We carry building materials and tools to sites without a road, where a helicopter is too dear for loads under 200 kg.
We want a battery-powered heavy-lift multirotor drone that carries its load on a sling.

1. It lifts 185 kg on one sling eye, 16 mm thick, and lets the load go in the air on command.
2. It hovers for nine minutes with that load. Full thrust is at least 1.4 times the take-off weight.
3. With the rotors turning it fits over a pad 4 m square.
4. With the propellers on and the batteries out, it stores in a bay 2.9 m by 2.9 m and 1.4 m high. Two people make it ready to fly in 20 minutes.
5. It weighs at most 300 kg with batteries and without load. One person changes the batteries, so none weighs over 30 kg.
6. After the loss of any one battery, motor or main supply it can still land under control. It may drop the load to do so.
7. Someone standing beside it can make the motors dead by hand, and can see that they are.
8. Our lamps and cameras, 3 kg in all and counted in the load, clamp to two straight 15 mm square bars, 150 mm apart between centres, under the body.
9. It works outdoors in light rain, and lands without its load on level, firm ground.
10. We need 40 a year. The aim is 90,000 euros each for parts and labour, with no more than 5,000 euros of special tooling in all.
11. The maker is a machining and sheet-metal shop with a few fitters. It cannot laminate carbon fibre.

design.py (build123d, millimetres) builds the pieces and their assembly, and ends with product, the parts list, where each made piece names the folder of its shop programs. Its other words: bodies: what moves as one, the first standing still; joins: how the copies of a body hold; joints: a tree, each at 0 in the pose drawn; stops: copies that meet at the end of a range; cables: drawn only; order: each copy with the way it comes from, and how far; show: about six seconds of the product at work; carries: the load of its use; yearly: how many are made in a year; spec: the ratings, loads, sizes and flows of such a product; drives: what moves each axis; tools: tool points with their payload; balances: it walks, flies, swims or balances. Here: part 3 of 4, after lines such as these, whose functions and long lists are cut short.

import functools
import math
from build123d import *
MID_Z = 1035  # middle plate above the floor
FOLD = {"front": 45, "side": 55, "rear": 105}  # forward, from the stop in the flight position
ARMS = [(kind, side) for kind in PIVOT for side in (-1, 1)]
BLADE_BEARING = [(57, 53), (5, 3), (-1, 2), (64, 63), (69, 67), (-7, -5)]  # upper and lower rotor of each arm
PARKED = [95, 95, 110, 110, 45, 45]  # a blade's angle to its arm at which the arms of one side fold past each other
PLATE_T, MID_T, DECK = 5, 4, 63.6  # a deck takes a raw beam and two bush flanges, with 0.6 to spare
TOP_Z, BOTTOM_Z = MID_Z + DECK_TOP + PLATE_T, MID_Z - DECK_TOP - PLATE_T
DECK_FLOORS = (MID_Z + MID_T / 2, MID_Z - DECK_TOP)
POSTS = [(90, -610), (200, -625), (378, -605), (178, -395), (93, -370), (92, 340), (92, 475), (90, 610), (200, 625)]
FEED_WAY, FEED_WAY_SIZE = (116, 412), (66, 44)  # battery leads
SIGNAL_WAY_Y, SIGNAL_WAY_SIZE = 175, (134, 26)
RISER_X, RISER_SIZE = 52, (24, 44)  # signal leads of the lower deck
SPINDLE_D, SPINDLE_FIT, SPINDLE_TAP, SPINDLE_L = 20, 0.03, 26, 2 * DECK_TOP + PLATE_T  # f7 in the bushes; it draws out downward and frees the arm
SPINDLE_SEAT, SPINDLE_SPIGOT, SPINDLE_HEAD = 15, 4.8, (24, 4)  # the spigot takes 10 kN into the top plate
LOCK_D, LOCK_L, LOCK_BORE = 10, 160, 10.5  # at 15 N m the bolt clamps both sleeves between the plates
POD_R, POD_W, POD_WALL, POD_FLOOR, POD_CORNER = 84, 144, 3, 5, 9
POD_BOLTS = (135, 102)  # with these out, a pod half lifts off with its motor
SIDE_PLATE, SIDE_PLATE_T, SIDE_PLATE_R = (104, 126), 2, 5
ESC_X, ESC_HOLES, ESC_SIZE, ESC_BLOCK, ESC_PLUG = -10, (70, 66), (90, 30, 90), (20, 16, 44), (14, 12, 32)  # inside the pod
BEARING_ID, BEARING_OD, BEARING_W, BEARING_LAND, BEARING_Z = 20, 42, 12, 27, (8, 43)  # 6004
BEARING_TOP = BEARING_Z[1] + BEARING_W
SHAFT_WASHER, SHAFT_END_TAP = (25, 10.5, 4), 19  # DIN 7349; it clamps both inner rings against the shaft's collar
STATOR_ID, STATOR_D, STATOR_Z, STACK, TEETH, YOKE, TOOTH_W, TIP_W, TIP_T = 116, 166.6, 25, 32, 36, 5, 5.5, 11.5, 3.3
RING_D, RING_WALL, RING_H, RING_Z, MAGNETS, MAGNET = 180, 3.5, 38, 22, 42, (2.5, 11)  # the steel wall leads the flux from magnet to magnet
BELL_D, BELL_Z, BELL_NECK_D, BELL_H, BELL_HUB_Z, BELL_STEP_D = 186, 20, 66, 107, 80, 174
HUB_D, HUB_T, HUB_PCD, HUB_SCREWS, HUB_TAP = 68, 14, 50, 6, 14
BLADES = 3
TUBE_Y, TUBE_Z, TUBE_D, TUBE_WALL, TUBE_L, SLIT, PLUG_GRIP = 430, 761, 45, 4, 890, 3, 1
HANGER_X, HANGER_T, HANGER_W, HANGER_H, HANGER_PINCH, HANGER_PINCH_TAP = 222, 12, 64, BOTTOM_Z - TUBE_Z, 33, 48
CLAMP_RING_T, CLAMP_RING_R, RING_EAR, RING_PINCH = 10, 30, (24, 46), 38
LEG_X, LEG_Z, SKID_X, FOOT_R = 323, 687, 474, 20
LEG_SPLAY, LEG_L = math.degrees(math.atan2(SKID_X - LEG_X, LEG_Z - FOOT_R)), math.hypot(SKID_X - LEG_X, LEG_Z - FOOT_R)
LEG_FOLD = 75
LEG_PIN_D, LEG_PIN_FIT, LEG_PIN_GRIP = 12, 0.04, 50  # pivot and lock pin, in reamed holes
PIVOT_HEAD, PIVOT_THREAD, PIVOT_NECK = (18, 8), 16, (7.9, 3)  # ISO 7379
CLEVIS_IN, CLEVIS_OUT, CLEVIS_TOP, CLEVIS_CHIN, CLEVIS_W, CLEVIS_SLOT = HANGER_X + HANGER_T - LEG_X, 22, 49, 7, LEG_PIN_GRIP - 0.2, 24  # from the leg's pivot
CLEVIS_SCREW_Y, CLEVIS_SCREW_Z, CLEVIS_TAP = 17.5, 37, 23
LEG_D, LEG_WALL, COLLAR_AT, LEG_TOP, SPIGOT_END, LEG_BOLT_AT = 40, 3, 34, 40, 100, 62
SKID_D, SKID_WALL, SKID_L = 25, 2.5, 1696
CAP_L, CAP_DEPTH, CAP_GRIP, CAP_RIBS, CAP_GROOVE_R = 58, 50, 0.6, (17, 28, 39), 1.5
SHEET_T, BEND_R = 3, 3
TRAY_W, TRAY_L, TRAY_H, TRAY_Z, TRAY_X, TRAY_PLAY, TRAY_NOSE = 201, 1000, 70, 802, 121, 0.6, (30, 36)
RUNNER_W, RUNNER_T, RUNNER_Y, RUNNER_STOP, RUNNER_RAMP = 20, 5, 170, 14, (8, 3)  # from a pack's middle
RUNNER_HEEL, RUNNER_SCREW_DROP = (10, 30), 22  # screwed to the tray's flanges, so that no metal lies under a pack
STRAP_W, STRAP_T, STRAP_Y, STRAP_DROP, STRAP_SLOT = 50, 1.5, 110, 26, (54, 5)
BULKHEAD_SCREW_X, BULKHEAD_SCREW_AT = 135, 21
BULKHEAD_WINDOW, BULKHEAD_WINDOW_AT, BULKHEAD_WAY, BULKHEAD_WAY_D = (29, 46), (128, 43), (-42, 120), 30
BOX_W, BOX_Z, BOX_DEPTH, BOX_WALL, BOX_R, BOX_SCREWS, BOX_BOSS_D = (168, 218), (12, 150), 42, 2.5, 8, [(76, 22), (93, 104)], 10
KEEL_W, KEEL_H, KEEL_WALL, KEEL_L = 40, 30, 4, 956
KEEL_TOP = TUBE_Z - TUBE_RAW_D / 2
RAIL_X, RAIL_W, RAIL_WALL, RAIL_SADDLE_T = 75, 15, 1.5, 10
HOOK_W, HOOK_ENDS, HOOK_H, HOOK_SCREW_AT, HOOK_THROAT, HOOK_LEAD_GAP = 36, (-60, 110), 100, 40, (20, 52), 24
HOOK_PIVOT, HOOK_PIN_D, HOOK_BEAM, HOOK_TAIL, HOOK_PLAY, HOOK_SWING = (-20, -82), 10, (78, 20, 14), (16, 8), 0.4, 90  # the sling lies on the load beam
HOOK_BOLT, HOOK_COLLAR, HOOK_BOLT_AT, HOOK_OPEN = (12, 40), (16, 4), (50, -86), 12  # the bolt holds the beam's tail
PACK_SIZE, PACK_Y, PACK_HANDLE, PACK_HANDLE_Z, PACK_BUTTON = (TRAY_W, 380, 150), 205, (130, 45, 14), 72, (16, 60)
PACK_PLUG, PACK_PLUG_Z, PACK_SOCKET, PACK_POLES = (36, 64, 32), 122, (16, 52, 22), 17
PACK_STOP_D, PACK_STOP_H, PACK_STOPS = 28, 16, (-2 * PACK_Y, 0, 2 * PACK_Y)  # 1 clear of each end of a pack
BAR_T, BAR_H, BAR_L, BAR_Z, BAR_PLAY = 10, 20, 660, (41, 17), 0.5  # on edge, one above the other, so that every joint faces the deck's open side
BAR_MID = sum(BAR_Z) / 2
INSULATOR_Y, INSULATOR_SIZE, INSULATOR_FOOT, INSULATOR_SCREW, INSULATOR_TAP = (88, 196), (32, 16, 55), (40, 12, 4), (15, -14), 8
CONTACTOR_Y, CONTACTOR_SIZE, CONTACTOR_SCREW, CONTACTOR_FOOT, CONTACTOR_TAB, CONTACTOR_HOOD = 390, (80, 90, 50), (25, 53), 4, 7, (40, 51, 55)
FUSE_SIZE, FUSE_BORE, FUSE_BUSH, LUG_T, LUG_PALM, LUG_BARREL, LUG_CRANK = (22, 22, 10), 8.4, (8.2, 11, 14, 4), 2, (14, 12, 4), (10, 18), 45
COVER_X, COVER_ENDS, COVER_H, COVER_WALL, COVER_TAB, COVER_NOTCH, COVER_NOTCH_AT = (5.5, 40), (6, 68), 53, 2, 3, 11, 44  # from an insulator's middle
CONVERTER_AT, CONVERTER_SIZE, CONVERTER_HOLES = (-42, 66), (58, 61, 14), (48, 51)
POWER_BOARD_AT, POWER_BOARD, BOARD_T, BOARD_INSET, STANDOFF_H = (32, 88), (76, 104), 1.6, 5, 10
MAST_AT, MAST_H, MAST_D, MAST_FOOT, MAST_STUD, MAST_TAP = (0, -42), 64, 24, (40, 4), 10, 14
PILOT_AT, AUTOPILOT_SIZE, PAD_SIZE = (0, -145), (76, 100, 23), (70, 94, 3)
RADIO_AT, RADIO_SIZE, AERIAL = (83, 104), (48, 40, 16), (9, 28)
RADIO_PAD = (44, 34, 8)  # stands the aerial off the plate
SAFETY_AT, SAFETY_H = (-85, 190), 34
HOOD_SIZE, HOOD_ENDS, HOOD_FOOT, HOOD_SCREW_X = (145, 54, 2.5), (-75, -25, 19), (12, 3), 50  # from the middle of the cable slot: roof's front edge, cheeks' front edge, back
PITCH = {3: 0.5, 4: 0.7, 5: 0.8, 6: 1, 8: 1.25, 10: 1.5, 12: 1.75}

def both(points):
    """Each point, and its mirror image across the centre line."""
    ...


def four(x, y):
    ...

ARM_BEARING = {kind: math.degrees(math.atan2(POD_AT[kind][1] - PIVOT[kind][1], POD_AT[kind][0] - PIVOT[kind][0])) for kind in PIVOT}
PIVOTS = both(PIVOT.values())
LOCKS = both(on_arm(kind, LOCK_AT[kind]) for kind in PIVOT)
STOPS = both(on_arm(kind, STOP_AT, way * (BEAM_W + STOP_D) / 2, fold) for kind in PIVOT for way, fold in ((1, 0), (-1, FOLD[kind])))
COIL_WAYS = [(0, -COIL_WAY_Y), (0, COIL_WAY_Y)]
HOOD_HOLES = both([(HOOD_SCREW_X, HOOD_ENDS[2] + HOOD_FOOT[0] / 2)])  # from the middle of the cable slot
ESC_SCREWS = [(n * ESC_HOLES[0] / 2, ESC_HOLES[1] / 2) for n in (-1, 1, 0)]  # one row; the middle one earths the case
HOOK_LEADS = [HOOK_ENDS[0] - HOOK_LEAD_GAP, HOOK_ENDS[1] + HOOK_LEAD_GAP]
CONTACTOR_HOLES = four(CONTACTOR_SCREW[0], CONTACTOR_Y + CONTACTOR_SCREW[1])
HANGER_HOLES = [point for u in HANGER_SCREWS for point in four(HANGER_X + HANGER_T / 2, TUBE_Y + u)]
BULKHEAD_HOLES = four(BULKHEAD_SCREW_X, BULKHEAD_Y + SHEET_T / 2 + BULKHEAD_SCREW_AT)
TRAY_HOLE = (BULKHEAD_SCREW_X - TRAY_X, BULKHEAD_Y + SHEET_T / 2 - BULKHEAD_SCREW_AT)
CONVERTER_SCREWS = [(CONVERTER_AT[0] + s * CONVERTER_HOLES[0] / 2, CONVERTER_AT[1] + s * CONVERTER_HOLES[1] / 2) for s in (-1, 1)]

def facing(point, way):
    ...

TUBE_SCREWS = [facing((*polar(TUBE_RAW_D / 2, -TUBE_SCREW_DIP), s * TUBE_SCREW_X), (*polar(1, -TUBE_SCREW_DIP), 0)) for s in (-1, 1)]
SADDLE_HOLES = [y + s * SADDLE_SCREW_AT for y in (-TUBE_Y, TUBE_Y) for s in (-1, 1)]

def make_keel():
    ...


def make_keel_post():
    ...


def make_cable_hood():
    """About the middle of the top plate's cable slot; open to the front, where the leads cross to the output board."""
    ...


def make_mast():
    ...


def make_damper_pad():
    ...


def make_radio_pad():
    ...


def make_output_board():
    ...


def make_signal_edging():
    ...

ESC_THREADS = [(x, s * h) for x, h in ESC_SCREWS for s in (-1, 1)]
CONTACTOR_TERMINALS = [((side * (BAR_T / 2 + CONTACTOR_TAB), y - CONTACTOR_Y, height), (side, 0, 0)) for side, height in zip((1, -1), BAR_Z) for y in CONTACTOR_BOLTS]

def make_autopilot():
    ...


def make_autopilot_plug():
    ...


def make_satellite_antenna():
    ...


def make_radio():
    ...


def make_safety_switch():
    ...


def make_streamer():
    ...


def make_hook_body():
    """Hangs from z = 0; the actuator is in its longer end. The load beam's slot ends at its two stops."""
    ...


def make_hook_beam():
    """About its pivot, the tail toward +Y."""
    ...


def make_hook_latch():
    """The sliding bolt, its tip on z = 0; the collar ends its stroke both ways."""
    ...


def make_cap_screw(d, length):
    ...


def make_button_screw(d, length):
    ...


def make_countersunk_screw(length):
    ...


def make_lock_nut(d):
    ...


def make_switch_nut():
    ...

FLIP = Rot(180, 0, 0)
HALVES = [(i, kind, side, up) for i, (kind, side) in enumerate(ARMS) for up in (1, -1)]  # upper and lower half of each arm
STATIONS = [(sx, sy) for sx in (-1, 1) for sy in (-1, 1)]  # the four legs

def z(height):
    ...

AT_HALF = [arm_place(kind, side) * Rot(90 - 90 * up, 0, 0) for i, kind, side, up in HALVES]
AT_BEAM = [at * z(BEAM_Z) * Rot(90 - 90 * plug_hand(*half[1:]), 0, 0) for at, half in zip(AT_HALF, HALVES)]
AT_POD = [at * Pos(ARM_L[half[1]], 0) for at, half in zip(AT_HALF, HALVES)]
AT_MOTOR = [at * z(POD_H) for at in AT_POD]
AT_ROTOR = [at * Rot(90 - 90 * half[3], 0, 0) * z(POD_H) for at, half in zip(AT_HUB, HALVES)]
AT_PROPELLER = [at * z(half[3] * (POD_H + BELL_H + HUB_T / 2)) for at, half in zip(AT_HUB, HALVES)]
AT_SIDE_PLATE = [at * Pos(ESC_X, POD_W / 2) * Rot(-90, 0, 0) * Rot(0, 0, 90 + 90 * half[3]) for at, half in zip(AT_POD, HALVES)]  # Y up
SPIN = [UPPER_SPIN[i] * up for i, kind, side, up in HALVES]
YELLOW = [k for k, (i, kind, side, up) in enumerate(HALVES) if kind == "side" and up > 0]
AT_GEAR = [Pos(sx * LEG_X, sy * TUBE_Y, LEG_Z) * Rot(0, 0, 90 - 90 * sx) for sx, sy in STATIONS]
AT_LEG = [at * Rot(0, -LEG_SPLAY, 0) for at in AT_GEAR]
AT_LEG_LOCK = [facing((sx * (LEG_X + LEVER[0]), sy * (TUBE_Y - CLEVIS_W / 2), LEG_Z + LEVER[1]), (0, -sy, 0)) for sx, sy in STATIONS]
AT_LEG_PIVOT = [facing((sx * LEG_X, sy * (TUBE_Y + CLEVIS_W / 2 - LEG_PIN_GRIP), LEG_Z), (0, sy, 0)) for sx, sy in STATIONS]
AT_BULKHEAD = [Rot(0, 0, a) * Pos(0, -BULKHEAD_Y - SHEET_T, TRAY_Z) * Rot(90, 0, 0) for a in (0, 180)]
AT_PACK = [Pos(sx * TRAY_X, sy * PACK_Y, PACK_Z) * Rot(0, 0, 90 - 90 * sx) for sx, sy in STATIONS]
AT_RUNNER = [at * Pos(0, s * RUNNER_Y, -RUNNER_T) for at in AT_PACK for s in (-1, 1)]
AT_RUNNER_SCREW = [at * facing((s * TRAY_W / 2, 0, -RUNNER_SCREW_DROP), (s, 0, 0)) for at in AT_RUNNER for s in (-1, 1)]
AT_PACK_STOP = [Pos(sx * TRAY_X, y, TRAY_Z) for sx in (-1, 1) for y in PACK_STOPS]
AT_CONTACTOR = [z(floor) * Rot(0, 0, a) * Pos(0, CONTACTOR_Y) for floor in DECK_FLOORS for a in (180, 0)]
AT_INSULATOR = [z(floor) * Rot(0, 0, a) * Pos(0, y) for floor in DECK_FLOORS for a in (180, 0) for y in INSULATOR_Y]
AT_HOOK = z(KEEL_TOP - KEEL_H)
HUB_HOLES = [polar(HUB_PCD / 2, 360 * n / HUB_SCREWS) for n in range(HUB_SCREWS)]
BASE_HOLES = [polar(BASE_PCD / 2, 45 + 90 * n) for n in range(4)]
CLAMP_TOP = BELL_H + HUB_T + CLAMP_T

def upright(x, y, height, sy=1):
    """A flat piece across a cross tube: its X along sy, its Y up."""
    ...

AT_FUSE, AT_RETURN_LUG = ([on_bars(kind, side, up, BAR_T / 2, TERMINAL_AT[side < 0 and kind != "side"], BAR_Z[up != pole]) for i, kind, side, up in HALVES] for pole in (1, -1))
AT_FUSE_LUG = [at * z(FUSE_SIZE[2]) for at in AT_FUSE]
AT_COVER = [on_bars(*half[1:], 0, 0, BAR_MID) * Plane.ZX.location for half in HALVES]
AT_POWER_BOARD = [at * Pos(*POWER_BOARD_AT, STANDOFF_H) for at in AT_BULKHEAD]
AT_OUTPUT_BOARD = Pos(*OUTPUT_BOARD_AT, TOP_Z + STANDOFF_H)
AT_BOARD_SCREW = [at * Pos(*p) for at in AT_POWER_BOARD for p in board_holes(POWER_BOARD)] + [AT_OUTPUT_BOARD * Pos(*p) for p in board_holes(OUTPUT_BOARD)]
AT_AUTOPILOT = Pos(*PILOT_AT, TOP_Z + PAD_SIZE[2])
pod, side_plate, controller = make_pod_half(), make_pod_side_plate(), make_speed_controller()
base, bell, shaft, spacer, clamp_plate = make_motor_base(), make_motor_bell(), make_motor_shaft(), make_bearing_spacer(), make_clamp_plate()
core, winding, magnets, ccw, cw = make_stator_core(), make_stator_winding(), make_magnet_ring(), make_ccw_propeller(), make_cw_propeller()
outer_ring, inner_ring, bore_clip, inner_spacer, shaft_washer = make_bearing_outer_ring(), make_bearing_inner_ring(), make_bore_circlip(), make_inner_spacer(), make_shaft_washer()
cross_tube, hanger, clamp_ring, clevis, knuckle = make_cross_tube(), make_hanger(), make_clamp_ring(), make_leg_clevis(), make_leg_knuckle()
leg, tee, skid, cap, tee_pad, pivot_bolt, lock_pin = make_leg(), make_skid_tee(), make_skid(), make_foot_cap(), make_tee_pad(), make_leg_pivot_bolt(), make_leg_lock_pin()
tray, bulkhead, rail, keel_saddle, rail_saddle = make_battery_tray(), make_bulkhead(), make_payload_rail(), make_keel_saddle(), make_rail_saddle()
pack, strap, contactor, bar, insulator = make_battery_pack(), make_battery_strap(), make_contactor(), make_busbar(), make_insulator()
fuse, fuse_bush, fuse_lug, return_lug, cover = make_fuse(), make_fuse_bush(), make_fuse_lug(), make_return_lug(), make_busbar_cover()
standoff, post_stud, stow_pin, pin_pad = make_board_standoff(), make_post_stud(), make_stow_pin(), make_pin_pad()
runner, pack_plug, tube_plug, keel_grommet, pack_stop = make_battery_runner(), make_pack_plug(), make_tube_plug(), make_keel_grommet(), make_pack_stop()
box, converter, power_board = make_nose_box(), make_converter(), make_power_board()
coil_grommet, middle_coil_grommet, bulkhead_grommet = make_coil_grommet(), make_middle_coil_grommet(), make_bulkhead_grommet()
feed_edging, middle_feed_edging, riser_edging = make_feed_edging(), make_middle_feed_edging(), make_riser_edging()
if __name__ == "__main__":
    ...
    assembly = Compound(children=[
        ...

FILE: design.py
        *[at * Pos(*p, SIDE_PLATE_T) * make_button_screw(4, 12) for at in AT_SIDE_PLATE for p in four(*ESC_SCREWS[1])],  # Side plate screw
        *[at * Pos(*ESC_SCREWS[2], SIDE_PLATE_T) * make_button_screw(4, 12) for at in AT_SIDE_PLATE],  # Earth screw
        *[at * Pos(ESC_X, POD_W / 2 - POD_WALL) * controller for at in AT_POD],  # Speed controller
        *[at * Pos(-x, 0) * make_cap_screw(6, 150) for at in AT_MOTOR[::2] for x in POD_BOLTS],  # Pod bolt
        *[at * Pos(-x, 0) * make_lock_nut(6) for at in AT_MOTOR[1::2] for x in POD_BOLTS],  # Pod nut
        *[at * base for at in AT_MOTOR],  # Motor base
        *[at * Pos(*p, -POD_FLOOR) * FLIP * make_cap_screw(6, 16) for at in AT_MOTOR for p in BASE_HOLES],  # Motor screw
        *[at * z(STATOR_Z) * core for at in AT_MOTOR],  # Stator core
        *[at * z(STATOR_Z) * winding for at in AT_MOTOR],  # Stator winding
        *[at * z(h) * outer_ring for at in AT_MOTOR for h in BEARING_Z],  # Bearing outer ring
        *[at * z(h) * inner_ring for at in AT_ROTOR for h in BEARING_Z],  # Bearing inner ring
        *[at * z(BEARING_Z[0] + BEARING_W) * spacer for at in AT_MOTOR],  # Bearing spacer
        *[at * z(BEARING_Z[0] + BEARING_W) * inner_spacer for at in AT_ROTOR],  # Inner spacer
        *[at * z(BEARING_TOP) * bore_clip for at in AT_MOTOR],  # Bore circlip
        *[at * shaft for at in AT_ROTOR],  # Motor shaft
        *[at * z(BEARING_Z[0]) * FLIP * shaft_washer for at in AT_ROTOR],  # Shaft washer
        *[at * z(BEARING_Z[0] - SHAFT_WASHER[2]) * FLIP * make_cap_screw(10, 20) for at in AT_ROTOR],  # Shaft end screw
        *[at * bell for at in AT_ROTOR],  # Motor bell
        *[at * z(RING_Z) * magnets for at in AT_ROTOR],  # Magnet ring
        *[at * ccw for at, spin in zip(AT_PROPELLER, SPIN) if spin > 0],  # CCW propeller
        *[at * cw for at, spin in zip(AT_PROPELLER, SPIN) if spin < 0],  # CW propeller
        *[at * z(BELL_H + HUB_T) * clamp_plate for at in AT_ROTOR],  # Clamp plate
        *[at * Pos(*p, CLAMP_TOP) * make_countersunk_screw(30) for at in AT_ROTOR for p in HUB_HOLES],  # Hub screw
        *[at * z(CLAMP_TOP) * make_countersunk_screw(16) for at in AT_ROTOR],  # Shaft screw
        *[upright(0, sy * TUBE_Y, TUBE_Z, sy) * cross_tube for sy in (-1, 1)],  # Cross tube
        *[upright(0, sy * TUBE_Y, TUBE_Z, sy) * at * make_cap_screw(5, 8) for sy in (-1, 1) for at in TUBE_SCREWS],  # Tube screw
        *[facing((sx * TUBE_L / 2, sy * TUBE_Y, TUBE_Z), (sx, 0, 0)) * tube_plug for sx, sy in STATIONS],  # Tube plug
        *[upright(sx * (HANGER_X + HANGER_T / 2), sy * TUBE_Y, TUBE_Z, sy) * z(-HANGER_T / 2) * hanger for sx, sy in STATIONS],  # Hanger
        *[Pos(*p, BOTTOM_Z + PLATE_T) * make_countersunk_screw(16) for p in HANGER_HOLES],  # Hanger screw
        *[facing((sx * (HANGER_X + HANGER_T / 2), sy * (TUBE_Y + HANGER_W / 2), TUBE_Z + HANGER_PINCH), (0, sy, 0)) * make_cap_screw(5, 45) for sx, sy in STATIONS],  # Hanger pinch screw
        *[upright(sx * (LEG_X + CLEVIS_OUT + CLAMP_RING_T / 2), sy * TUBE_Y, TUBE_Z, sy) * z(-CLAMP_RING_T / 2) * clamp_ring for sx, sy in STATIONS],  # Clamp ring
        *[facing((sx * (LEG_X + CLEVIS_OUT + CLAMP_RING_T / 2), sy * (TUBE_Y + RING_EAR[0] / 2), TUBE_Z + RING_PINCH), (0, sy, 0)) * make_cap_screw(5, 25) for sx, sy in STATIONS],  # Ring pinch screw
        *[at * Rot(90, 0, 0) * clevis for at in AT_GEAR],  # Leg clevis
        *[at * facing((x, s * CLEVIS_SCREW_Y, CLEVIS_SCREW_Z), (way, 0, 0)) * make_cap_screw(8, 30)
          for at in AT_GEAR for x, way in ((CLEVIS_IN - HANGER_T, -1), (CLEVIS_OUT + CLAMP_RING_T, 1)) for s in (-1, 1)],  # Clevis screw
        *[at * pivot_bolt for at in AT_LEG_PIVOT],  # Leg pivot bolt
        *[at * FLIP * make_lock_nut(10) for at in AT_LEG_PIVOT],  # Leg pivot nut
        *[at * lock_pin for at in AT_LEG_LOCK],  # Leg lock pin
        *[at * Rot(90, 0, 0) * knuckle for at in AT_LEG],  # Leg knuckle
        *[at * leg for at in AT_LEG],  # Leg
        *[at * facing((0, sx * sy * LEG_D / 2, -LEG_BOLT_AT), (0, sx * sy, 0)) * make_button_screw(5, 50) for at, (sx, sy) in zip(AT_LEG, STATIONS)],  # Leg bolt
        *[at * facing((0, -sx * sy * LEG_D / 2, -LEG_BOLT_AT), (0, -sx * sy, 0)) * make_lock_nut(5) for at, (sx, sy) in zip(AT_LEG, STATIONS)],  # Leg nut
        *[at * z(-LEG_L) * tee for at in AT_LEG],  # Skid tee
        *[Pos(sx * SKID_X, sy * TUBE_Y) * tee_pad for sx, sy in STATIONS],  # Tee pad
        *[facing((sx * SKID_X, 0, FOOT_R), (0, 1, 0)) * skid for sx in (-1, 1)],  # Skid
        *[facing((sx * SKID_X, sy * (SKID_L / 2 - CAP_DEPTH), FOOT_R), (0, sy, 0)) * cap for sx, sy in STATIONS],  # Foot cap
        *[Rot(0, 0, a) * Pos(TRAY_X, 0, TRAY_Z) * tray for a in (180, 0)],  # Battery tray
        *[at * pack_stop for at in AT_PACK_STOP],  # Pack stop
        *[at * z(PACK_STOP_H) * make_cap_screw(6, 30) for at in AT_PACK_STOP],  # Pack stop screw
        *[at * z(-SHEET_T) * FLIP * make_lock_nut(6) for at in AT_PACK_STOP],  # Pack stop nut
        *[at * bulkhead for at in AT_BULKHEAD],  # Bulkhead
        *[Pos(*p, BOTTOM_Z - SHEET_T) * FLIP * make_button_screw(5, 8) for p in BULKHEAD_HOLES],  # Bulkhead screw
        *[Pos(*p, TRAY_Z - SHEET_T) * FLIP * make_cap_screw(5, 16) for p in four(BULKHEAD_SCREW_X, TRAY_HOLE[1])],  # Tray screw
        *[Pos(*p, TRAY_Z + SHEET_T) * make_lock_nut(5) for p in four(BULKHEAD_SCREW_X, TRAY_HOLE[1])],  # Tray nut
        z(KEEL_TOP - KEEL_H / 2) * make_keel(),  # Keel-1
        *[Pos(0, y) * wall_side * keel_grommet for y in HOOK_LEADS for wall_side in (z(KEEL_TOP), z(KEEL_TOP - KEEL_H) * FLIP)],  # Keel grommet
        z(KEEL_TOP) * make_keel_post(),  # Keel post-1
        z(KEEL_TOP - KEEL_WALL) * FLIP * make_cap_screw(8, 20),  # Keel post screw-1
        z(DECK_FLOORS[1]) * make_button_screw(8, 20),  # Keel plate screw-1
        *[upright(0, sy * TUBE_Y, TUBE_Z) * keel_saddle for sy in (-1, 1)],  # Keel saddle
        *[Pos(0, y, KEEL_TOP - KEEL_WALL) * FLIP * make_cap_screw(6, 16) for y in SADDLE_HOLES],  # Keel screw
        *[Pos(sx * RAIL_X, 0, KEEL_TOP - RAIL_W / 2) * rail for sx in (-1, 1)],  # Payload rail
        *[upright(sx * RAIL_X, sy * TUBE_Y, TUBE_Z) * rail_saddle for sx, sy in STATIONS],  # Rail saddle
        *[Pos(sx * RAIL_X, y, KEEL_TOP - RAIL_WALL) * FLIP * make_cap_screw(4, 12) for sx in (-1, 1) for y in SADDLE_HOLES],  # Rail screw
        AT_HOOK * make_hook_body(),  # Hook body-1
        AT_HOOK * facing((0, *HOOK_BOLT_AT), (0, 1, 0)) * make_hook_latch(),  # Hook latch-1
        AT_HOOK * Pos(0, *HOOK_PIVOT) * make_hook_beam(),  # Hook beam-1
        *[AT_HOOK * Pos(0, s * HOOK_SCREW_AT, KEEL_WALL) * make_cap_screw(8, 20) for s in (-1, 1)],  # Hook screw
        *[at * Rot(90, 0, 0) * z(-RUNNER_W / 2) * runner for at in AT_RUNNER],  # Battery runner
        *[at * z(RUNNER_HEEL[0]) * make_button_screw(5, 20) for at in AT_RUNNER_SCREW],  # Runner screw
        *[at * z(-SHEET_T) * FLIP * make_lock_nut(5) for at in AT_RUNNER_SCREW],  # Runner nut
        *[at * pack for at in AT_PACK],  # Battery pack
        *[at * Pos(PACK_SIZE[0] / 2, 0, PACK_PLUG_Z) * pack_plug for at in AT_PACK],  # Pack plug
        *[at * Pos(0, s * STRAP_Y) * strap for at in AT_PACK for s in (-1, 1)],  # Battery strap
        *[at * insulator for at in AT_INSULATOR],  # Insulator
        *[at * Pos(*p, INSULATOR_FOOT[2]) * make_button_screw(4, 8) for at in AT_INSULATOR for p in both([INSULATOR_SCREW])],  # Insulator screw
        *[z(floor + height) * bar for floor in DECK_FLOORS for height in BAR_Z],  # Busbar
        *[at * contactor for at in AT_CONTACTOR],  # Contactor
        *[Pos(*p, floor + CONTACTOR_FOOT) * make_button_screw(4, 8) for floor in DECK_FLOORS for p in CONTACTOR_HOLES],  # Contactor screw
        *[at * facing(*terminal) * make_cap_screw(6, 16) for at in AT_CONTACTOR for terminal in CONTACTOR_TERMINALS],  # Busbar screw
        *[at * fuse for at in AT_FUSE],  # Fuse
        *[at * fuse_lug for at in AT_FUSE_LUG],  # Fuse lug
        *[at * z(LUG_T) * fuse_bush for at in AT_FUSE_LUG],  # Fuse bush
        *[at * z(LUG_T + FUSE_BUSH[3]) * make_cap_screw(6, 25) for at in AT_FUSE_LUG],  # Fuse screw
        *[at * return_lug for at in AT_RETURN_LUG],  # Return lug
        *[at * z(LUG_T) * make_cap_screw(6, 10) for at in AT_RETURN_LUG],  # Lug screw
        *[at * cover for at in AT_COVER],  # Busbar cover
        *[at * facing((INSULATOR_SIZE[0] / 2 + COVER_TAB, 0, 0), (1, 0, 0)) * make_button_screw(4, 10) for at in AT_COVER],  # Cover screw
        *[Pos(*p, DECK_FLOORS[1]) * feed_edging for p in four(*FEED_WAY)],  # Feed edging
        *[Pos(FEED_WAY[0], sy * FEED_WAY[1], DECK_FLOORS[0]) * middle_feed_edging for sy in (-1, 1)],  # Middle feed edging
        *[Pos(sx * RISER_X, SIGNAL_WAY_Y, DECK_FLOORS[0]) * riser_edging for sx in (-1, 1)],  # Riser edging
        Pos(0, SIGNAL_WAY_Y, TOP_Z) * make_signal_edging(),  # Signal edging-1
        Pos(0, SIGNAL_WAY_Y, TOP_Z) * make_cable_hood(),  # Cable hood-1
        *[Pos(x, SIGNAL_WAY_Y + y, TOP_Z + HOOD_FOOT[1]) * make_button_screw(4, 8) for x, y in HOOD_HOLES],  # Hood screw
        *[Pos(*p, DECK_FLOORS[1]) * coil_grommet for p in COIL_WAYS],  # Coil grommet
        *[Pos(*p, DECK_FLOORS[0]) * middle_coil_grommet for p in COIL_WAYS],  # Middle coil grommet
        *[at * Pos(*BULKHEAD_WAY) * bulkhead_grommet for at in AT_BULKHEAD],  # Bulkhead grommet
        *[at * box for at in AT_BULKHEAD],  # Nose box
        *[at * Pos(*p, BOX_DEPTH) * make_cap_screw(3, 45) for at in AT_BULKHEAD for p in both(BOX_SCREWS)],  # Box screw
        *[at * Pos(*CONVERTER_AT) * converter for at in AT_BULKHEAD],  # Converter
        *[at * Pos(*p, CONVERTER_SIZE[2]) * make_cap_screw(3, 18) for at in AT_BULKHEAD for p in CONVERTER_SCREWS],  # Converter screw
        *[at * power_board for at in AT_POWER_BOARD],  # Power board
        AT_OUTPUT_BOARD * make_output_board(),  # Output board-1
        *[at * z(-STANDOFF_H) * standoff for at in AT_BOARD_SCREW],  # Board standoff
        *[at * z(BOARD_T) * make_button_screw(3, 6) for at in AT_BOARD_SCREW],  # Board screw
        Pos(*MAST_AT, TOP_Z) * make_mast(),  # Mast-1
        Pos(*MAST_AT, TOP_Z - PLATE_T) * FLIP * make_button_screw(6, 16),  # Mast screw-1
        Pos(*MAST_AT, TOP_Z + MAST_H) * make_satellite_antenna(),  # Satellite antenna-1
        Pos(*PILOT_AT, TOP_Z) * make_damper_pad(),  # Damper pad-1
        AT_AUTOPILOT * make_autopilot(),  # Autopilot-1
        AT_AUTOPILOT * Pos(0, 2 - AUTOPILOT_SIZE[1] / 2, 2) * make_autopilot_plug(),  # Autopilot plug-1
        Pos(*RADIO_AT, TOP_Z) * make_radio_pad(),  # Radio pad-1
        Pos(*RADIO_AT, TOP_Z + RADIO_PAD[2]) * make_radio(),  # Radio-1
        Pos(*SAFETY_AT, TOP_Z) * make_safety_switch(),  # Safety switch-1
        Pos(*SAFETY_AT, TOP_Z - PLATE_T) * FLIP * make_switch_nut(),  # Switch nut-1
        Pos(*SAFETY_AT, TOP_Z) * make_streamer(),  # Streamer-1
    ])


# ---------------------------------------------------------------- the product
def copies(name, index, count=1):
    """The index-th set of count copies."""
    return [f"{name}-{index * count + n + 1}" for n in range(count)]


def one(name, index=0):
    return f"{name}-{index + 1}"


def every(name, count):
    return copies(name, 0, count)


def xyz(vector):
    return [round(v, 4) for v in Vector(*vector)]


def spot(at, *point):
    return xyz((at * Pos(*point)).position)


def heading(at, *way):
    return xyz((at * Pos(*way)).position - at.position)


def put(names, way=None, travel=None):
    step = {"put": [names] if isinstance(names, str) else list(names)}
    return step if way is None else {**step, "from": xyz(way), "travel": travel}


def made(name, material, finish, **more):
    return {name: {"folder": name.lower().replace(" ", "_"), "material": material, "finish": finish, **more}}


def bought(name, what, material, finish, grams, **more):
    return {name: {"bought": what, "material": material, "finish": finish, "grams": grams, **more}}


def thread(male, d, start, end):
    return {"male": male, "d": d, "pitch": PITCH[d], "from": xyz(start), "to": xyz(end)}


AL6061, AL7075, AL5052, STEEL, ACETAL = "aluminium 6061-T6", "aluminium 7075-T6", "aluminium 5052-H32", "alloy steel 42CrMo4", "acetal (POM)"
SHEEN, CARBON, BLACK, RED = "#969892 anodised aluminium", "#2b2e35 anodised aluminium", "#17181c anodised aluminium", "#a5231e anodised aluminium"
STATOR = "frameless outrunner motor 16632, wound stator, 36 teeth, 48 rpm/V, 100 V, 161 A continuous, 226 A peak"
HOOK = ("electric cargo release, 300 kg, swinging load beam held at its tail by a sliding bolt on a self-locking lead screw actuator with end switches, "
        "two supply and signal inputs, 1200 N, 7.5 mm/s, 12 V 24 W")
PLUG = "panel plug and socket, 2 poles 200 A and 2 signal pins"
SAFETY = "sealed two-pole safety switch M12 with pull pin and streamer, forced open by the pin, 12 V 2 A"
AUTOPILOT = "autopilot with inertial unit and barometer, two power inputs, two CAN ports, 14 outputs, 8 status inputs, 5 V 3 W"
SCREWS = {"Post screw": "ISO7380 M5x16", "Post stud": "ISO4026 M5x25", "Lower post screw": "ISO10642 M5x16", "Spindle screw": "ISO4762 M10x25", "Spindle washer": "ISO7089 M10",
          "Lock bolt": "ISO4762 M10x160", "Plug screw": "ISO7380 M3x25", "Side plate screw": "ISO7380 M4x12", "Pod bolt": "ISO4762 M6x150", "Pod nut": "ISO7040 M6",
          "Motor screw": "ISO4762 M6x16", "Hub screw": "ISO10642 M5x30", "Shaft screw": "ISO10642 M5x16", "Shaft end screw": "ISO4762 M10x20", "Hanger screw": "ISO10642 M5x16",
          "Clevis screw": "ISO4762 M8x30", "Tube screw": "ISO4762 M5x8", "Bulkhead screw": "ISO7380 M5x8", "Tray screw": "ISO4762 M5x16", "Tray nut": "ISO7040 M5",
          "Runner screw": "ISO7380 M5x20", "Runner nut": "ISO7040 M5",
          "Keel screw": "ISO4762 M6x16", "Rail screw": "ISO4762 M4x12", "Hook screw": "ISO4762 M8x20", "Contactor screw": "ISO7380 M4x8",
          "Cover screw": "ISO7380 M4x10", "Hood screw": "ISO7380 M4x8", "Insulator screw": "ISO7380 M4x8", "Box screw": "ISO4762 M3x45", "Converter screw": "ISO4762 M3x18", "Board screw": "ISO7380 M3x6", "Mast screw": "ISO7380 M6x16",
          "Keel post screw": "ISO4762 M8x20", "Keel plate screw": "ISO7380 M8x20", "Pack stop screw": "ISO4762 M6x30", "Pack stop nut": "ISO7040 M6", "Switch nut": "ISO4035 M12"}
BRIGHT_SCREWS = {"Hanger pinch screw": "ISO4762 M5x45", "Ring pinch screw": "ISO4762 M5x25", "Leg pivot nut": "ISO7040 M10", "Leg bolt": "ISO7380 M5x50", "Leg nut": "ISO7040 M5",
                 "Busbar screw": "ISO4762 M6x16", "Fuse screw": "ISO4762 M6x25", "Lug screw": "ISO4762 M6x10", "Earth screw": "ISO7380 M4x12"}
PIECES = {
    **made("Top plate", AL7075, SHEEN), **made("Middle plate", AL7075, CARBON), **made("Bottom plate", AL7075, CARBON), **made("End wall", AL5052, "#2d2f2b anodised aluminium"),
    **made("Deck post", AL7075, BLACK),
    **made("Spindle", STEEL, "blackened steel"), **made("Lock socket", AL7075, RED),
    **made("Front beam", AL6061, CARBON), **made("Side beam", "stainless steel 1.4301", "stainless steel"), **made("Rear beam", AL6061, CARBON),
    **made("Root block", AL6061, BLACK), **made("Side root block", AL6061, BLACK), **made("Lock sleeve", AL6061, BLACK), **made("Pod sleeve", AL6061, BLACK),
    **made("Pod half", AL6061, BLACK), **made("Pod side plate", AL5052, CARBON),
    **made("Motor base", AL6061, BLACK), **made("Motor bell", AL6061, BLACK), **made("Motor shaft", STEEL, "blackened steel"),
    **made("Bearing spacer", AL6061, "aluminium"), **made("Inner spacer", AL6061, "aluminium"), **made("Clamp plate", AL6061, CARBON),
    **made("Cross tube", AL7075, CARBON), **made("Hanger", AL6061, BLACK), **made("Clamp ring", AL6061, BLACK), **made("Leg clevis", AL7075, BLACK),
    **made("Leg knuckle", AL7075, BLACK), **made("Leg", AL7075, CARBON), **made("Skid tee", AL7075, BLACK), **made("Skid", AL7075, CARBON),
    **made("Foot cap", "rubber EPDM", "#f5381c rubber"), **made("Battery tray", AL5052, CARBON), **made("Bulkhead", AL5052, "#74766f anodised aluminium"),
    **made("Keel post", AL6061, BLACK), **made("Pack stop", AL6061, BLACK), **made("Radio pad", "foam", "black foam"), **made("Pin pad", "foam", "black foam"),
    **made("Keel", AL6061, CARBON), **made("Keel saddle", AL6061, RED), **made("Payload rail", AL6061, "#5a2420 anodised aluminium"), **made("Rail saddle", AL6061, CARBON),
    **made("Nose box", "PA12", "#5c5e5e plastic"), **made("Busbar", "copper", "black paint"), **made("Mast", AL6061, BLACK), **made("Damper pad", "foam", "black foam"),
    **made("Battery runner", ACETAL, "black plastic"), **made("Tee pad", "rubber EPDM", "black rubber"), **made("Busbar cover", "PA12", "#202226 plastic"),
    **made("Cable hood", "PA12", "#202226 plastic"),
    **made("Power board", "FR4", "green"), **made("Output board", "FR4", "green"),
    **bought("Stator core", STATOR, "electrical steel M270-35A", "dark grey steel", 1600), **bought("Stator winding", STATOR, "copper", "copper", 950),
    **bought("Magnet ring", "frameless outrunner motor 16632, rotor ring with 42 neodymium magnets N45SH", "steel", "nickel", 860),
    "Bearing outer ring": {"bought": "BEARING 6004-2RS"}, "Bearing inner ring": {"bought": "BEARING 6004-2RS"},
    **bought("Bore circlip", "bore circlip DIN 472 42 x 1.75, groove 44.5 x 1.85", "spring steel", "blackened spring steel", 5.4, flexible=True),
    **bought("CCW propeller", "three-blade carbon propeller 1120 x 500, anticlockwise", "carbon fibre", "#24262a gloss paint", 670),
    **bought("CW propeller", "three-blade carbon propeller 1120 x 500, clockwise", "carbon fibre", "#24262a gloss paint", 670),
    **bought("Flanged bush", "flanged composite bush 20 x 23 x 16.5, flange 30", "mild steel strip with sintered bronze and PTFE lining", "tin-plated steel", 16),
    **bought("Black arm plug", PLUG, "PA6", "black plastic", 70), **bought("Yellow arm plug", PLUG, "PA6", "#cfc93a plastic", 70),
    **bought("Speed controller", "brushless speed controller, 24 cells, 120 V, 250 A peak, potted in a finned case, with keyed phase plug", "aluminium", BLACK, 650,
             threads=[thread(False, 4, (x, 0, h), (x, -10, h)) for x, h in ESC_THREADS]),
    **bought("Battery pack", "high-voltage lithium polymer battery pack 24S 91.2 V 50 Ah, 750 A peak, with handle, power button, fuse, thermistor and a protection board "
             "that reports voltage, current, charge and temperature by CAN", "PC", "#101114 plastic", 25300),
    **bought("Pack plug", "keyed latching battery plug, 2 poles 750 A peak, with CAN pins and a 2 A fuse for the auxiliary feed", "PA6", "black plastic", 220),
    **bought("Keel grommet", "push-in rubber grommet for a 12 mm hole, 12 x 6, 4 mm panel", "rubber", "black rubber", 1, flexible=True),
    **bought("Bulkhead grommet", "rubber grommet for a 30 mm hole, 30 x 24, 3 mm panel", "rubber", "black rubber", 3, flexible=True),
    **bought("Coil grommet", "push-in rubber grommet for a 30 mm hole, 30 x 24, 5 mm panel", "rubber", "black rubber", 3, flexible=True),
    **bought("Middle coil grommet", "push-in rubber grommet for a 30 mm hole, 30 x 24, 4 mm panel", "rubber", "black rubber", 3, flexible=True),
    **bought("Feed edging", "rubber grommet strip for a 5 mm panel, cut 200 long", "rubber", "black rubber", 5, flexible=True),
    **bought("Middle feed edging", "rubber grommet strip for a 4 mm panel, cut 200 long", "rubber", "black rubber", 5, flexible=True),
    **bought("Riser edging", "rubber grommet strip for a 4 mm panel, cut 116 long", "rubber", "black rubber", 3, flexible=True),
    **bought("Signal edging", "rubber grommet strip for a 5 mm panel, cut 296 long", "rubber", "black rubber", 7, flexible=True),
    **bought("Tube plug", "soft end plug for tube dia. 45 x 4", "TPE", "black rubber", 9),
    **bought("Stop pin", "centre-grooved pin ISO 8742 8 x 28", "steel", "zinc steel", 11),
    **bought("Shaft washer", "heavy washer DIN 7349 M10, 10.5 x 25 x 4", "steel", "blackened steel", 13),
    **bought("Leg pivot bolt", "shoulder screw 12 x 50, M10, ISO 7379, 12.9, zinc flake coated to ISO 10683", "alloy steel 12.9", "zinc flake steel", 67,
             threads=[thread(True, 10, (0, 0, -PIVOT_NECK[1]), (0, 0, -PIVOT_THREAD))]),
    **bought("Leg lock pin", "ball lock pin 12 x 50, T handle, precipitation-hardened stainless, 144 kN double shear", "stainless steel", "blackened steel", 85),
    **bought("Stow pin", "ball lock pin 10 x 80, T handle, stainless, 43 kN double shear", "stainless steel", "blackened steel", 72),
    **bought("Battery strap", "webbing strap 50 with cam buckle", "fabric", "black fabric", 90),
    **bought("Contactor", "two-pole contactor 120 V 500 A, 750 A peak, with terminal hood, mirror contact, precharge relay, resistor and monitor contact, coil 12 V 2 W",
             "PBT-GF30", "black plastic", 820),
    **bought("Insulator", "two-pole busbar support for bars 20 x 10 on edge, 24 apart, with two M4 inserts", "bakelite", "#8a2c20 plastic", 40,
             threads=[thread(False, 4, (s * INSULATOR_SIZE[0] / 2, 0, BAR_MID), (s * (INSULATOR_SIZE[0] / 2 - INSULATOR_TAP), 0, BAR_MID)) for s in (-1, 1)]),
    **bought("Fuse", "bolt-through cube fuse 200 A 125 V, hole 8.4", "ceramic", "#b8622c plastic", 18),
    **bought("Fuse bush", "flanged insulating bush for M6, 8.2 x 11, flange 14 x 4, glass epoxy", "FR4", "#c9c48a plastic", 1),
    **bought("Fuse lug", "crimp ring terminal 25 mm2, M8, cranked 45 degrees, with insulating sleeve", "copper", "tin-plated copper", 12),
    **bought("Return lug", "crimp ring terminal 25 mm2, M6, cranked 45 degrees, with insulating sleeve", "copper", "tin-plated copper", 12),
    **bought("Converter", "DC converter, half brick, two fused inputs 60 to 160 V, two outputs 12 V 5 A, each with its own current limit", "aluminium", "aluminium", 120),
    **bought("Board standoff", "hexagon standoff M3 x 10, male-female, 5.5 across flats, brass", "brass", "brass", 2,
             threads=[thread(True, 3, (0, 0, 0), (0, 0, -5)), thread(False, 3, (0, 0, STANDOFF_H), (0, 0, STANDOFF_H - 7))]),
    **bought("Autopilot", AUTOPILOT, "aluminium", BLACK, 190), **bought("Autopilot plug", AUTOPILOT, "PA6", "white plastic", 3),
    **bought("Satellite antenna", "satellite antenna, receiver and compass, puck 114, 5 V 1 W", "ASA", "#a9a7a4 plastic", 140,
             threads=[thread(False, 8, (0, 0, 0), (0, 0, MAST_STUD + 2))]),
    **bought("Radio", "sealed control and telemetry radio with stub aerial, an arming contact and two motor-cut contacts, 5 V 2 W, with a second, hand-held motor cut for whoever stands by", "aluminium", "#8b908f anodised aluminium", 55),

    **bought("Safety switch", SAFETY, "brass", "nickel", 25, threads=[thread(True, 12, (0, 0, 0), (0, 0, -14))]), **bought("Streamer", SAFETY, "fabric", "#e08a8e fabric", 5),
    **bought("Hook body", HOOK, "aluminium", BLACK, 1350, threads=[thread(False, 8, (0, s * HOOK_SCREW_AT, 0), (0, s * HOOK_SCREW_AT, -18)) for s in (-1, 1)]),
    **bought("Hook latch", HOOK, "steel", "stainless steel", 35), **bought("Hook beam", HOOK, "steel", "stainless steel", 140),
    **{name: {"bought": size, "finish": "blackened steel"} for name, size in SCREWS.items()},
    **{name: {"bought": size, "finish": "stainless steel"} for name, size in BRIGHT_SCREWS.items()},
}

ARM_NAMES = [f"{'' if kind == 'side' else kind + ' '}{'left' if side < 0 else 'right'}" for kind, side in ARMS]
ROTOR_NAMES = [f"{ARM_NAMES[i]} {'upper' if up > 0 else 'lower'} rotor" for i, kind, side, up in HALVES]
BEAMS = [one(f"{half[1].capitalize()} beam", k % 4) for k, half in enumerate(HALVES)]
ROOTS = [one("Side root block", k % 4) if half[1] == "side" else one("Root block", k - 4 * (k > 7)) for k, half in enumerate(HALVES)]
PLUGS = [one("Yellow arm plug", YELLOW.index(k)) if k in YELLOW else one("Black arm plug", k - sum(y < k for y in YELLOW)) for k in range(len(HALVES))]
PROPELLERS = [one("CCW propeller" if spin > 0 else "CW propeller", SPIN[:k].count(spin)) for k, spin in enumerate(SPIN)]
GEAR_NAMES = ["left legs", "right legs"]
LEG_LOCK_NAMES = [f"{'front' if sy < 0 else 'rear'} {'left' if sx < 0 else 'right'} leg lock" for sx, sy in STATIONS]
HALF_PIECES = {"Flanged bush": 2, "Lock sleeve": 1, "Pod sleeve": 2, "Plug screw": 2, "Pod half": 1, "Pod side plate": 1, "Side plate screw": 4, "Earth screw": 1,
               "Speed controller": 1, "Motor base": 1, "Motor screw": 4, "Stator core": 1, "Stator winding": 1, "Bearing outer ring": 2, "Bearing spacer": 1, "Bore circlip": 1}
ROTOR_PIECES = {"Bearing inner ring": 2, "Inner spacer": 1, "Motor shaft": 1, "Shaft washer": 1, "Shaft end screw": 1, "Motor bell": 1, "Magnet ring": 1, "Clamp plate": 1,
                "Hub screw": HUB_SCREWS, "Shaft screw": 1}
GEAR_PIECES = {"Leg knuckle": 2, "Leg": 2, "Leg bolt": 2, "Leg nut": 2, "Skid tee": 2, "Tee pad": 2, "Skid": 1, "Foot cap": 2}
UNLOCKED, LEG_UNLOCKED = round(360 * (LOCK_L - 15) / PITCH[LOCK_D]), LEG_PIN_GRIP
X, Y, Z = Vector(1, 0, 0), Vector(0, 1, 0), Vector(0, 0, 1)


def sets(table, index):
    return [copy for name, count in table.items() for copy in copies(name, index, count)]


def parked(i, bearings=PARKED):
    """Both rotors of an arm, turned so that their blades clear the neighbours."""
    kind, side = ARMS[i]
    target = 90 - side * (90 - ARM_BEARING[kind] - bearings[i])
    return {ROTOR_NAMES[k]: round(SPIN[k] * (target - BLADE_BEARING[i][k % 2]) % (360 / BLADES)) for k in (2 * i, 2 * i + 1)}


def before_folding(i):
    """Blades are parked and the lock is out; the arms ahead on that side fold first."""
    state = {joint: value for n in range(len(ARMS)) for joint, value in parked(n).items()}
    for n in range(i % 2, i + 1, 2):
        state[f"{ARM_NAMES[n]} lock"] = UNLOCKED
        if n < i:
            state[f"{ARM_NAMES[n]} fold"] = FOLD[ARMS[n][0]]
    return state


BODIES, JOINTS, STOP_LIST, JOINS, DRIVES, ORDER = {"frame": ["Bottom plate-1"]}, [], [], [], [], []
for i, (kind, side) in enumerate(ARMS):
    name = ARM_NAMES[i]
    BODIES[f"{name} arm"] = sets({"Pod bolt": 2, "Pod nut": 2}, i) + [copy for k in (2 * i, 2 * i + 1) for copy in (BEAMS[k], ROOTS[k], PLUGS[k], *sets(HALF_PIECES, k))]
    BODIES[f"{name} lock"] = [one("Lock bolt", i)]
    # The bolt locks the arm open. Folded, with the packs out, a stow pin locks it, and the bolt goes back into its socket
    # The aircraft travels with its propellers on, blades strapped and arms pinned short of the stops; both front arms reach their stops only when it is crated, without propellers
    # A lock is unscrewed for the length of its thread and then drawn straight out
    JOINTS += [{"name": f"{name} fold", "type": "hinge", "on": "frame", "moves": f"{name} arm", "at": [*PIVOTS[i], MID_Z], "axis": [0, 0, -side], "range": [0, FOLD[kind]],
                "after": before_folding(i), "holds_by": [one("Lock bolt", i), one("Lock sleeve", 2 * i)]},
               {"name": f"{name} lock", "type": "screw", "on": "frame", "moves": f"{name} lock", "at": xyz((*LOCKS[i], TOP_Z)), "axis": [0, 0, 1], "pitch": PITCH[LOCK_D],
                "range": [0, UNLOCKED], "comes_out": True, "after": parked(i)}]
    STOP_LIST += [{"joint": f"{name} fold", "at": angle, "between": [BEAMS[2 * i], one("Stop pin", 4 * (i // 2) + 2 * end + i % 2)]} for end, angle in enumerate((0, FOLD[kind]))]
    JOINS += [[one("Lock socket", i), "Bottom plate-1", "press"]]

for k, (i, kind, side, up) in enumerate(HALVES):
    rotor, out, across = ROTOR_NAMES[k], Z * up, Vector(*heading(AT_BEAM[k], 0, 1, 0))
    bearings = [[one("Bearing outer ring", 2 * k + n), one("Bearing inner ring", 2 * k + n)] for n in (0, 1)]
    BODIES[rotor] = [PROPELLERS[k], *sets(ROTOR_PIECES, k)]
    JOINTS += [{"name": rotor, "type": "hinge", "on": f"{ARM_NAMES[i]} arm", "moves": rotor, "at": spot(AT_MOTOR[k], 0, 0, BEARING_TOP), "axis": [0, 0, SPIN[k]]}]
    DRIVES += [{"joint": rotor, "by": [one("Stator core", k), one("Magnet ring", k)], "rated": 32, "peak": 45, "speed": 21000}]
    sleeves = sets({"Lock sleeve": 1, "Pod sleeve": 2}, k)
    JOINS += [[copy, BEAMS[k], "glue"] for copy in (ROOTS[k], *sleeves)]
    JOINS += [[bush, ROOTS[k], "press"] for bush in copies("Flanged bush", k, 2)]
    JOINS += [[one("Stator core", k), one("Motor base", k), "glue"], [one("Magnet ring", k), one("Motor bell", k), "glue"], [one("Motor shaft", k), one("Motor bell", k), "press"]]
    JOINS += [[one("Bore circlip", k), one("Motor base", k), "snap"]]
    JOINS += [join for outer, inner in bearings for join in ([outer, one("Motor base", k), "press"], [inner, one("Motor shaft", k), "press"])]
    ORDER += [{"group": f"bell {k + 1}", "steps": [put(one("Motor bell", k)), put(one("Magnet ring", k), -out, 50), put(one("Motor shaft", k), -out, 110)]},
              {"group": f"motor {k + 1}", "steps": [
                  put(one("Motor base", k)), put(bearings[0], out, 60), put(one("Bearing spacer", k), out, 50), put(one("Inner spacer", k), out, 50), put(bearings[1], out, 30),
                  put(one("Bore circlip", k), out, 15), put([one("Stator core", k), one("Stator winding", k)], out, 55),
                  put(f"@bell {k + 1}", out, 70),  # pressed home with the lower inner ring on a mandrel, so that no force passes through the balls
                  put(one("Shaft washer", k), -out, 15), put(one("Shaft end screw", k), -out, 30)]},
              {"group": f"beam {k + 1}", "steps": [
                  put(BEAMS[k]), put(ROOTS[k], heading(AT_HALF[k], -1, 0, 0), 60), put(sleeves[0], -Z, 70), put(sleeves[1:], -out, 70),
                  put(one("Flanged bush", 2 * k), out, 25), put(one("Flanged bush", 2 * k + 1), -out, 25), put(PLUGS[k], across, 25), put(copies("Plug screw", k, 2), across, 30)]},
              {"group": f"pod {k + 1}", "steps": [put(one("Pod half", k)), put(f"@motor {k + 1}", out, 20), put(copies("Motor screw", k, 4), -out, 85)]}]

for g, name in enumerate(GEAR_NAMES):
    sx, pair = 2 * g - 1, (2 * g, 2 * g + 1)
    along = Vector(*heading(AT_LEG[2 * g], 0, 0, 1))
    BODIES[name] = sets(GEAR_PIECES, g)
    # The lock pins go back in through the clevises' second holes and hold the legs folded. The aircraft stands on trestles for this
    JOINTS += [{"name": f"{name} fold", "type": "hinge", "on": "frame", "moves": name, "at": [sx * LEG_X, -TUBE_Y, LEG_Z], "axis": [0, -sx, 0], "range": [0, LEG_FOLD],
                "after": {LEG_LOCK_NAMES[n]: LEG_UNLOCKED for n in pair}, "holds_by": [one("Leg lock pin", 2 * g), one("Leg knuckle", 2 * g)]}]
    STOP_LIST += [{"joint": f"{name} fold", "at": angle, "between": [one("Leg knuckle", 2 * g), one("Leg clevis", 2 * g)]} for angle in (0, LEG_FOLD)]
    ORDER += [{"group": name, "steps": [
        put(one("Skid", g)), *[put(one("Skid tee", n), Y * STATIONS[n][1], 500) for n in pair], *[put(one("Foot cap", n), Y * STATIONS[n][1], 60) for n in pair],
        put(copies("Tee pad", g, 2), -Z, 15), put(copies("Leg", g, 2), along, 70), put(copies("Leg knuckle", g, 2), along, 70),
        *[step for n in pair for step in (put(one("Leg bolt", n), Y * STATIONS[n][1], 55), put(one("Leg nut", n), Y * -STATIONS[n][1], 15))]]}]

for n, (sx, sy) in enumerate(STATIONS):
    cross = one("Cross tube", n % 2)
    BODIES[LEG_LOCK_NAMES[n]] = [one("Leg lock pin", n)]
    JOINTS += [{"name": LEG_LOCK_NAMES[n], "type": "slide", "on": "frame", "moves": LEG_LOCK_NAMES[n], "at": spot(AT_LEG_LOCK[n], 0, 0, 0), "axis": [0, -sy, 0],
                "range": [0, LEG_UNLOCKED], "comes_out": True}]
    STOP_LIST += [{"joint": LEG_LOCK_NAMES[n], "at": 0, "between": [one("Leg lock pin", n), one("Leg clevis", n)]}]
    JOINS += [[one("Hanger", n), cross, "clamp"], [one("Clamp ring", n), cross, "clamp"], [one("Tube plug", n), cross, "press"], [one("Rail saddle", n), cross, "clamp"],
              [one("Leg knuckle", n), one("Leg", n), "glue"], [one("Leg", n), one("Skid tee", n), "glue"], [one("Skid tee", n), one("Skid", n // 2), "glue"],
              [one("Tee pad", n), one("Skid tee", n), "glue"], [one("Foot cap", n), one("Skid", n // 2), "press"], [one("Pack plug", n), one("Battery pack", n), "press"]]
    JOINS += [[strap, tied, "tie"] for strap in copies("Battery strap", n, 2) for tied in (one("Battery pack", n), one("Battery tray", n // 2))]

# The sling lies 20 from the load beam's pivot and the bolt 74, so 1815 N put 490 N on the bolt. To draw it takes 350 N dry (friction 0.3) and 590 N at 0.5.
# The lead screw keeps it shut without current; the beam drops open under its load and is shut by hand.
BODIES["hook latch"], BODIES["hook beam"] = ["Hook latch-1"], ["Hook beam-1"]
JOINTS += [{"name": "hook", "type": "slide", "on": "frame", "moves": "hook latch", "at": spot(AT_HOOK, 0, *HOOK_BOLT_AT), "axis": [0, 1, 0], "range": [0, HOOK_OPEN],
            "holds_by": ["Hook body-1", "Hook latch-1"]},
           {"name": "hook beam", "type": "hinge", "on": "frame", "moves": "hook beam", "at": spot(AT_HOOK, 0, *HOOK_PIVOT), "axis": [-1, 0, 0], "range": [0, HOOK_SWING],
            "after": {"hook": HOOK_OPEN}, "holds_by": ["Hook latch-1", "Hook beam-1"]}]
STOP_LIST += [{"joint": "hook", "at": end, "between": ["Hook latch-1", "Hook body-1"]} for end in (0, HOOK_OPEN)]
STOP_LIST += [{"joint": "hook beam", "at": end, "between": ["Hook beam-1", "Hook body-1"]} for end in (0, HOOK_SWING)]
DRIVES += [{"joint": "hook", "by": ["Hook body-1", "Hook latch-1"], "rated": 1200, "peak": 2000, "speed": 7.5}]
JOINS += [[copy, "Bottom plate-1", "glue"] for copy in every("Pin pad", 2)] + [[pin, "Middle plate-1", "snap"] for pin in every("Stow pin", len(ARMS))]
JOINS += [[one("Keel saddle", n), one("Cross tube", n), "clamp"] for n in (0, 1)] + [[pin, "Middle plate-1", "press"] for pin in every("Stop pin", len(STOPS))]
JOINS += [[one("End wall", n), "Middle plate-1" if n < 2 else "Bottom plate-1", "glue"] for n in range(4)]
JOINS += [[copy, "Keel-1", "snap"] for copy in every("Keel grommet", 4)] + [[one("Bulkhead grommet", n), one("Bulkhead", n), "snap"] for n in (0, 1)]
EDGINGS = {"Bottom plate-1": [*every("Feed edging", 4), *every("Coil grommet", 2)], "Top plate-1": ["Signal edging-1"],
           "Middle plate-1": [*every("Middle feed edging", 2), *every("Riser edging", 2), *every("Middle coil grommet", 2)]}
JOINS += [[copy, plate, "snap"] for plate, linings in EDGINGS.items() for copy in linings]
JOINS += [["Damper pad-1", "Top plate-1", "glue"], ["Autopilot-1", "Damper pad-1", "glue"], ["Radio pad-1", "Top plate-1", "glue"], ["Radio-1", "Radio pad-1", "glue"]]


def plate_steps(deck):
    """What the floor of the upper (0) or the lower deck (1) gets on the bench."""
    plate = ("Middle plate-1", "Bottom plate-1")[deck]
    return [put(plate), put(EDGINGS[plate], Z, 15), put(copies("Insulator", deck, 4), Z, 20), put(copies("Insulator screw", deck, 8), Z, 70)]


def deck_steps(deck):
    """Equips that deck while it is open."""
    return [put(copies("Busbar", deck, 2), Y, BAR_L), *[put(copies(name, deck, count), Z, 80) for name, count in (("Contactor", 2), ("Contactor screw", 4), ("End wall", 2))]]


def terminal_steps(side):
    """Each busbar joint is made, checked and undone from one side of the closed decks."""
    own = [k for k, half in enumerate(HALVES) if half[2] == side]
    screws = [(at, way) for at in AT_CONTACTOR for point, way in CONTACTOR_TERMINALS]
    return [put([one("Busbar screw", n) for n, (at, way) in enumerate(screws) if heading(at, *way)[0] * side > 0], X * side, 200),
            *[put([one(name, k) for k in own], X * side, 200) for name in ("Return lug", "Lug screw", "Fuse", "Fuse lug", "Fuse bush", "Fuse screw", "Busbar cover", "Cover screw")]]


def arm_steps(i):
    """Controllers and side plates are screwed to the lower pod half; then the upper one, its motor plugged in, closes it like a lid."""
    upper, lower, ways = 2 * i + 1, 2 * i + 2, {k: heading(AT_POD[k], 0, 1, 0) for k in (2 * i, 2 * i + 1)}
    return [put(f"@pod {lower}"), put(f"@beam {lower}", Z, 75),
            *[step for k, way in ways.items() for step in (
                put(one("Speed controller", k), Z, 60), put(one("Pod side plate", k), way, 30), put(copies("Side plate screw", 2 * k, 2), way, 30))],
            put(f"@beam {upper}", Z, 60), put(f"@pod {upper}", Z, 80), put(copies("Pod bolt", i, 2), Z, 160), put(copies("Pod nut", i, 2), -Z, 20),
            *[put([*copies("Side plate screw", 2 * k + 1, 2), one("Earth screw", k)], way, 30) for k, way in ways.items()]]


def spindle_steps(i):
    """The spindle comes in over the trays and goes up; its one screw is driven from above."""
    kind, side = ARMS[i]
    way_out = {"front": [(0, -600, 0)], "side": [(0, -100, 0), (side * 600, 0, 0)], "rear": [(side * 20, 0, 0), (0, 600, 0)]}[kind]
    return [{"put": [one("Spindle", i)], "path": [xyz(move) for move in ((0, 0, -SPINDLE_L - SPINDLE_SPIGOT - 1), *way_out)]},
            put(one("Spindle washer", i), Z, 15), put(one("Spindle screw", i), Z, 30)]


def tray_steps(g):
    ways = [X * (2 * g - 1) * s for s in (-1, 1)]
    return [put(one("Battery tray", g)), put(copies("Battery runner", g, 4), Z, 40),
            *[step for n, way in enumerate(ways) for step in (put(copies("Runner screw", g, 8)[n::2], way, 25), put(copies("Runner nut", g, 8)[n::2], -way, 15))],
            put(copies("Pack stop", g, 3), Z, 20), put(copies("Pack stop screw", g, 3), Z, 35), put(copies("Pack stop nut", g, 3), -Z, 20)]


def box_steps(end):
    way = Y * (2 * end - 1)
    return [put(copies(name, end, count), way, 50) for name, count in (
        ("Bulkhead grommet", 1), ("Converter", 1), ("Converter screw", 2), ("Board standoff", 4), ("Power board", 1), ("Board screw", 4), ("Nose box", 1), ("Box screw", 4))]


def leg_mount_steps(n):
    sx, sy = STATIONS[n]
    return [put(one("Hanger", n), X * sx, 240), put(one("Leg clevis", n), -Z, 60), put(copies("Clevis screw", 2 * n, 2), X * -sx, 35), put(one("Clamp ring", n), X * sx, 120),
            put(copies("Clevis screw", 2 * n + 1, 2), X * sx, 35), put(one("Hanger pinch screw", n), Y * sy, 60), put(one("Ring pinch screw", n), Y * sy, 40),
            put(one("Tube plug", n), X * sx, 25)]


ORDER += [
    *[{"group": f"{name} arm", "steps": arm_steps(i)} for i, name in enumerate(ARM_NAMES)],
    *[{"group": f"tray {g + 1}", "steps": tray_steps(g)} for g in (0, 1)],
    {"group": "keel", "steps": [put("Keel-1"), put(every("Keel grommet", 4)[::2], Z, 10), put(every("Keel grommet", 4)[1::2], -Z, 10), put("Keel post-1", Z, 20),
                                put("Keel post screw-1", -Z, 60), put(["Hook body-1", "Hook latch-1", "Hook beam-1"], -Z, 40), put(every("Hook screw", 2), Z, 60)]},
    {"group": "undercarriage", "steps": [
        put("@tray 1"), put(every("Cross tube", 2), X, 700), put("@tray 2", X, 440), *[step for n in range(4) for step in leg_mount_steps(n)],
        put(every("Keel saddle", 2), Z, 70), put("@keel", -Z, 300), put(every("Keel screw", 4), -Z, 60),
        *[put(copies("Tube screw", n, 2), heading(upright(0, 0, 0, 2 * n - 1) * TUBE_SCREWS[0], 0, 0, 1), 20) for n in (0, 1)],
        put(every("Rail saddle", 4), Z, 75), put(every("Payload rail", 2), -Z, 60), put(every("Rail screw", 8), -Z, 40),
        *[put(f"@{name}", -Z, 70) for name in GEAR_NAMES],
        *[step for n, (sx, sy) in enumerate(STATIONS) for step in (
            put(one("Leg pivot bolt", n), Y * sy, 70), put(one("Leg pivot nut", n), Y * -sy, 25), put(one("Leg lock pin", n), Y * -sy, 70))],
        put(every("Bulkhead", 2), Z, 40), put(every("Tray screw", 4), -Z, 30), put(every("Tray nut", 4), Z, 20)]},
    {"group": "top deck", "steps": [
        put("Top plate-1"), put(EDGINGS["Top plate-1"], Z, 15), put("Mast-1", Z, 20), put("Mast screw-1", -Z, 25), put("Damper pad-1", Z, 20), put(["Autopilot-1", "Autopilot plug-1"], Z, 30),
        put("Radio pad-1", Z, 20), put("Radio-1", Z, 20), put(["Safety switch-1", "Streamer-1"], Z, 30), put("Switch nut-1", -Z, 20),
        put(copies("Board standoff", 2, 4), Z, 20), put("Output board-1", Z, 20), put(copies("Board screw", 2, 4), Z, 20)]},
    put("@undercarriage"), *box_steps(0), *box_steps(1),
    {"group": "bottom deck", "steps": [*plate_steps(1), put(every("Lock socket", len(ARMS)), -Z, 20), put(copies("Deck post", 1, 2 * len(POSTS)), Z, 20),
                                       put(every("Lower post screw", 2 * len(POSTS)), -Z, 25), put(every("Post stud", 2 * len(POSTS)), Z, 25), put(every("Pin pad", 2), -Z, 15)]},
    put("@bottom deck", Z, 60), put(every("Hanger screw", len(HANGER_HOLES)), Z, 80), put(every("Bulkhead screw", 4), -Z, 20), put("Keel plate screw-1", Z, 30), *deck_steps(1),
    {"group": "middle deck", "steps": [*plate_steps(0), put(every("Stop pin", len(STOPS)), Z, 30)]},
    put("@middle deck", Z, 40), put(copies("Deck post", 0, 2 * len(POSTS)), Z, 30), *deck_steps(0), put("@top deck", Z, 40), put(every("Post screw", 2 * len(POSTS)), Z, 25),
    *[put(f"@{name} arm", heading(AT_HALF[2 * i], 1, 0, 0), 350) for i, name in enumerate(ARM_NAMES)],
    *[step for i in range(len(ARMS)) for step in spindle_steps(i)], put(every("Lock bolt", len(ARMS)), Z, 170),
    *terminal_steps(-1), *terminal_steps(1), put("Cable hood-1", Z, 60), put(every("Hood screw", 2), Z, 20),
    put(every("Stow pin", len(ARMS)), -Z, 100), put("Satellite antenna-1", Z, 20),
    *[put(copies("Battery pack", g, 2), X * (2 * g - 1), 600) for g in (0, 1)], {"put": every("Battery strap", 8), "in_place": "threaded"},
    *[put(copies("Pack plug", g, 2), X * (2 * g - 1), 30) for g in (0, 1)],
    *[put([copy for k in range(len(HALVES))[lower::2] for copy in (copies(name, k, ROTOR_PIECES[name]) if name else [PROPELLERS[k]])], Z * (1 - 2 * lower), 40)
      for lower in (0, 1) for name in (None, "Clamp plate", "Hub screw", "Shaft screw")],
]


def lead(d, colour, *stops):
    """A cable through stops (body, point) or (body, point, direction)."""
    points = [Vector(*stop[1]) for stop in stops]
    ways = [Vector(*stop[2]) if len(stop) > 2 else (points[n + 1] - points[n]).normalized() + (points[n] - points[n - 1]).normalized() for n, stop in enumerate(stops)]
    return {"d": d, "finish": f"{colour} rubber", "through": [[stop[0], xyz(point), xyz(way.normalized())] for stop, point, way in zip(stops, points, ways)]}


def on(body, at, point, way):
    return body, spot(at, *point), heading(at, *way)


def fixed(point, way=None):
    return ("frame", point) if way is None else ("frame", point, way)
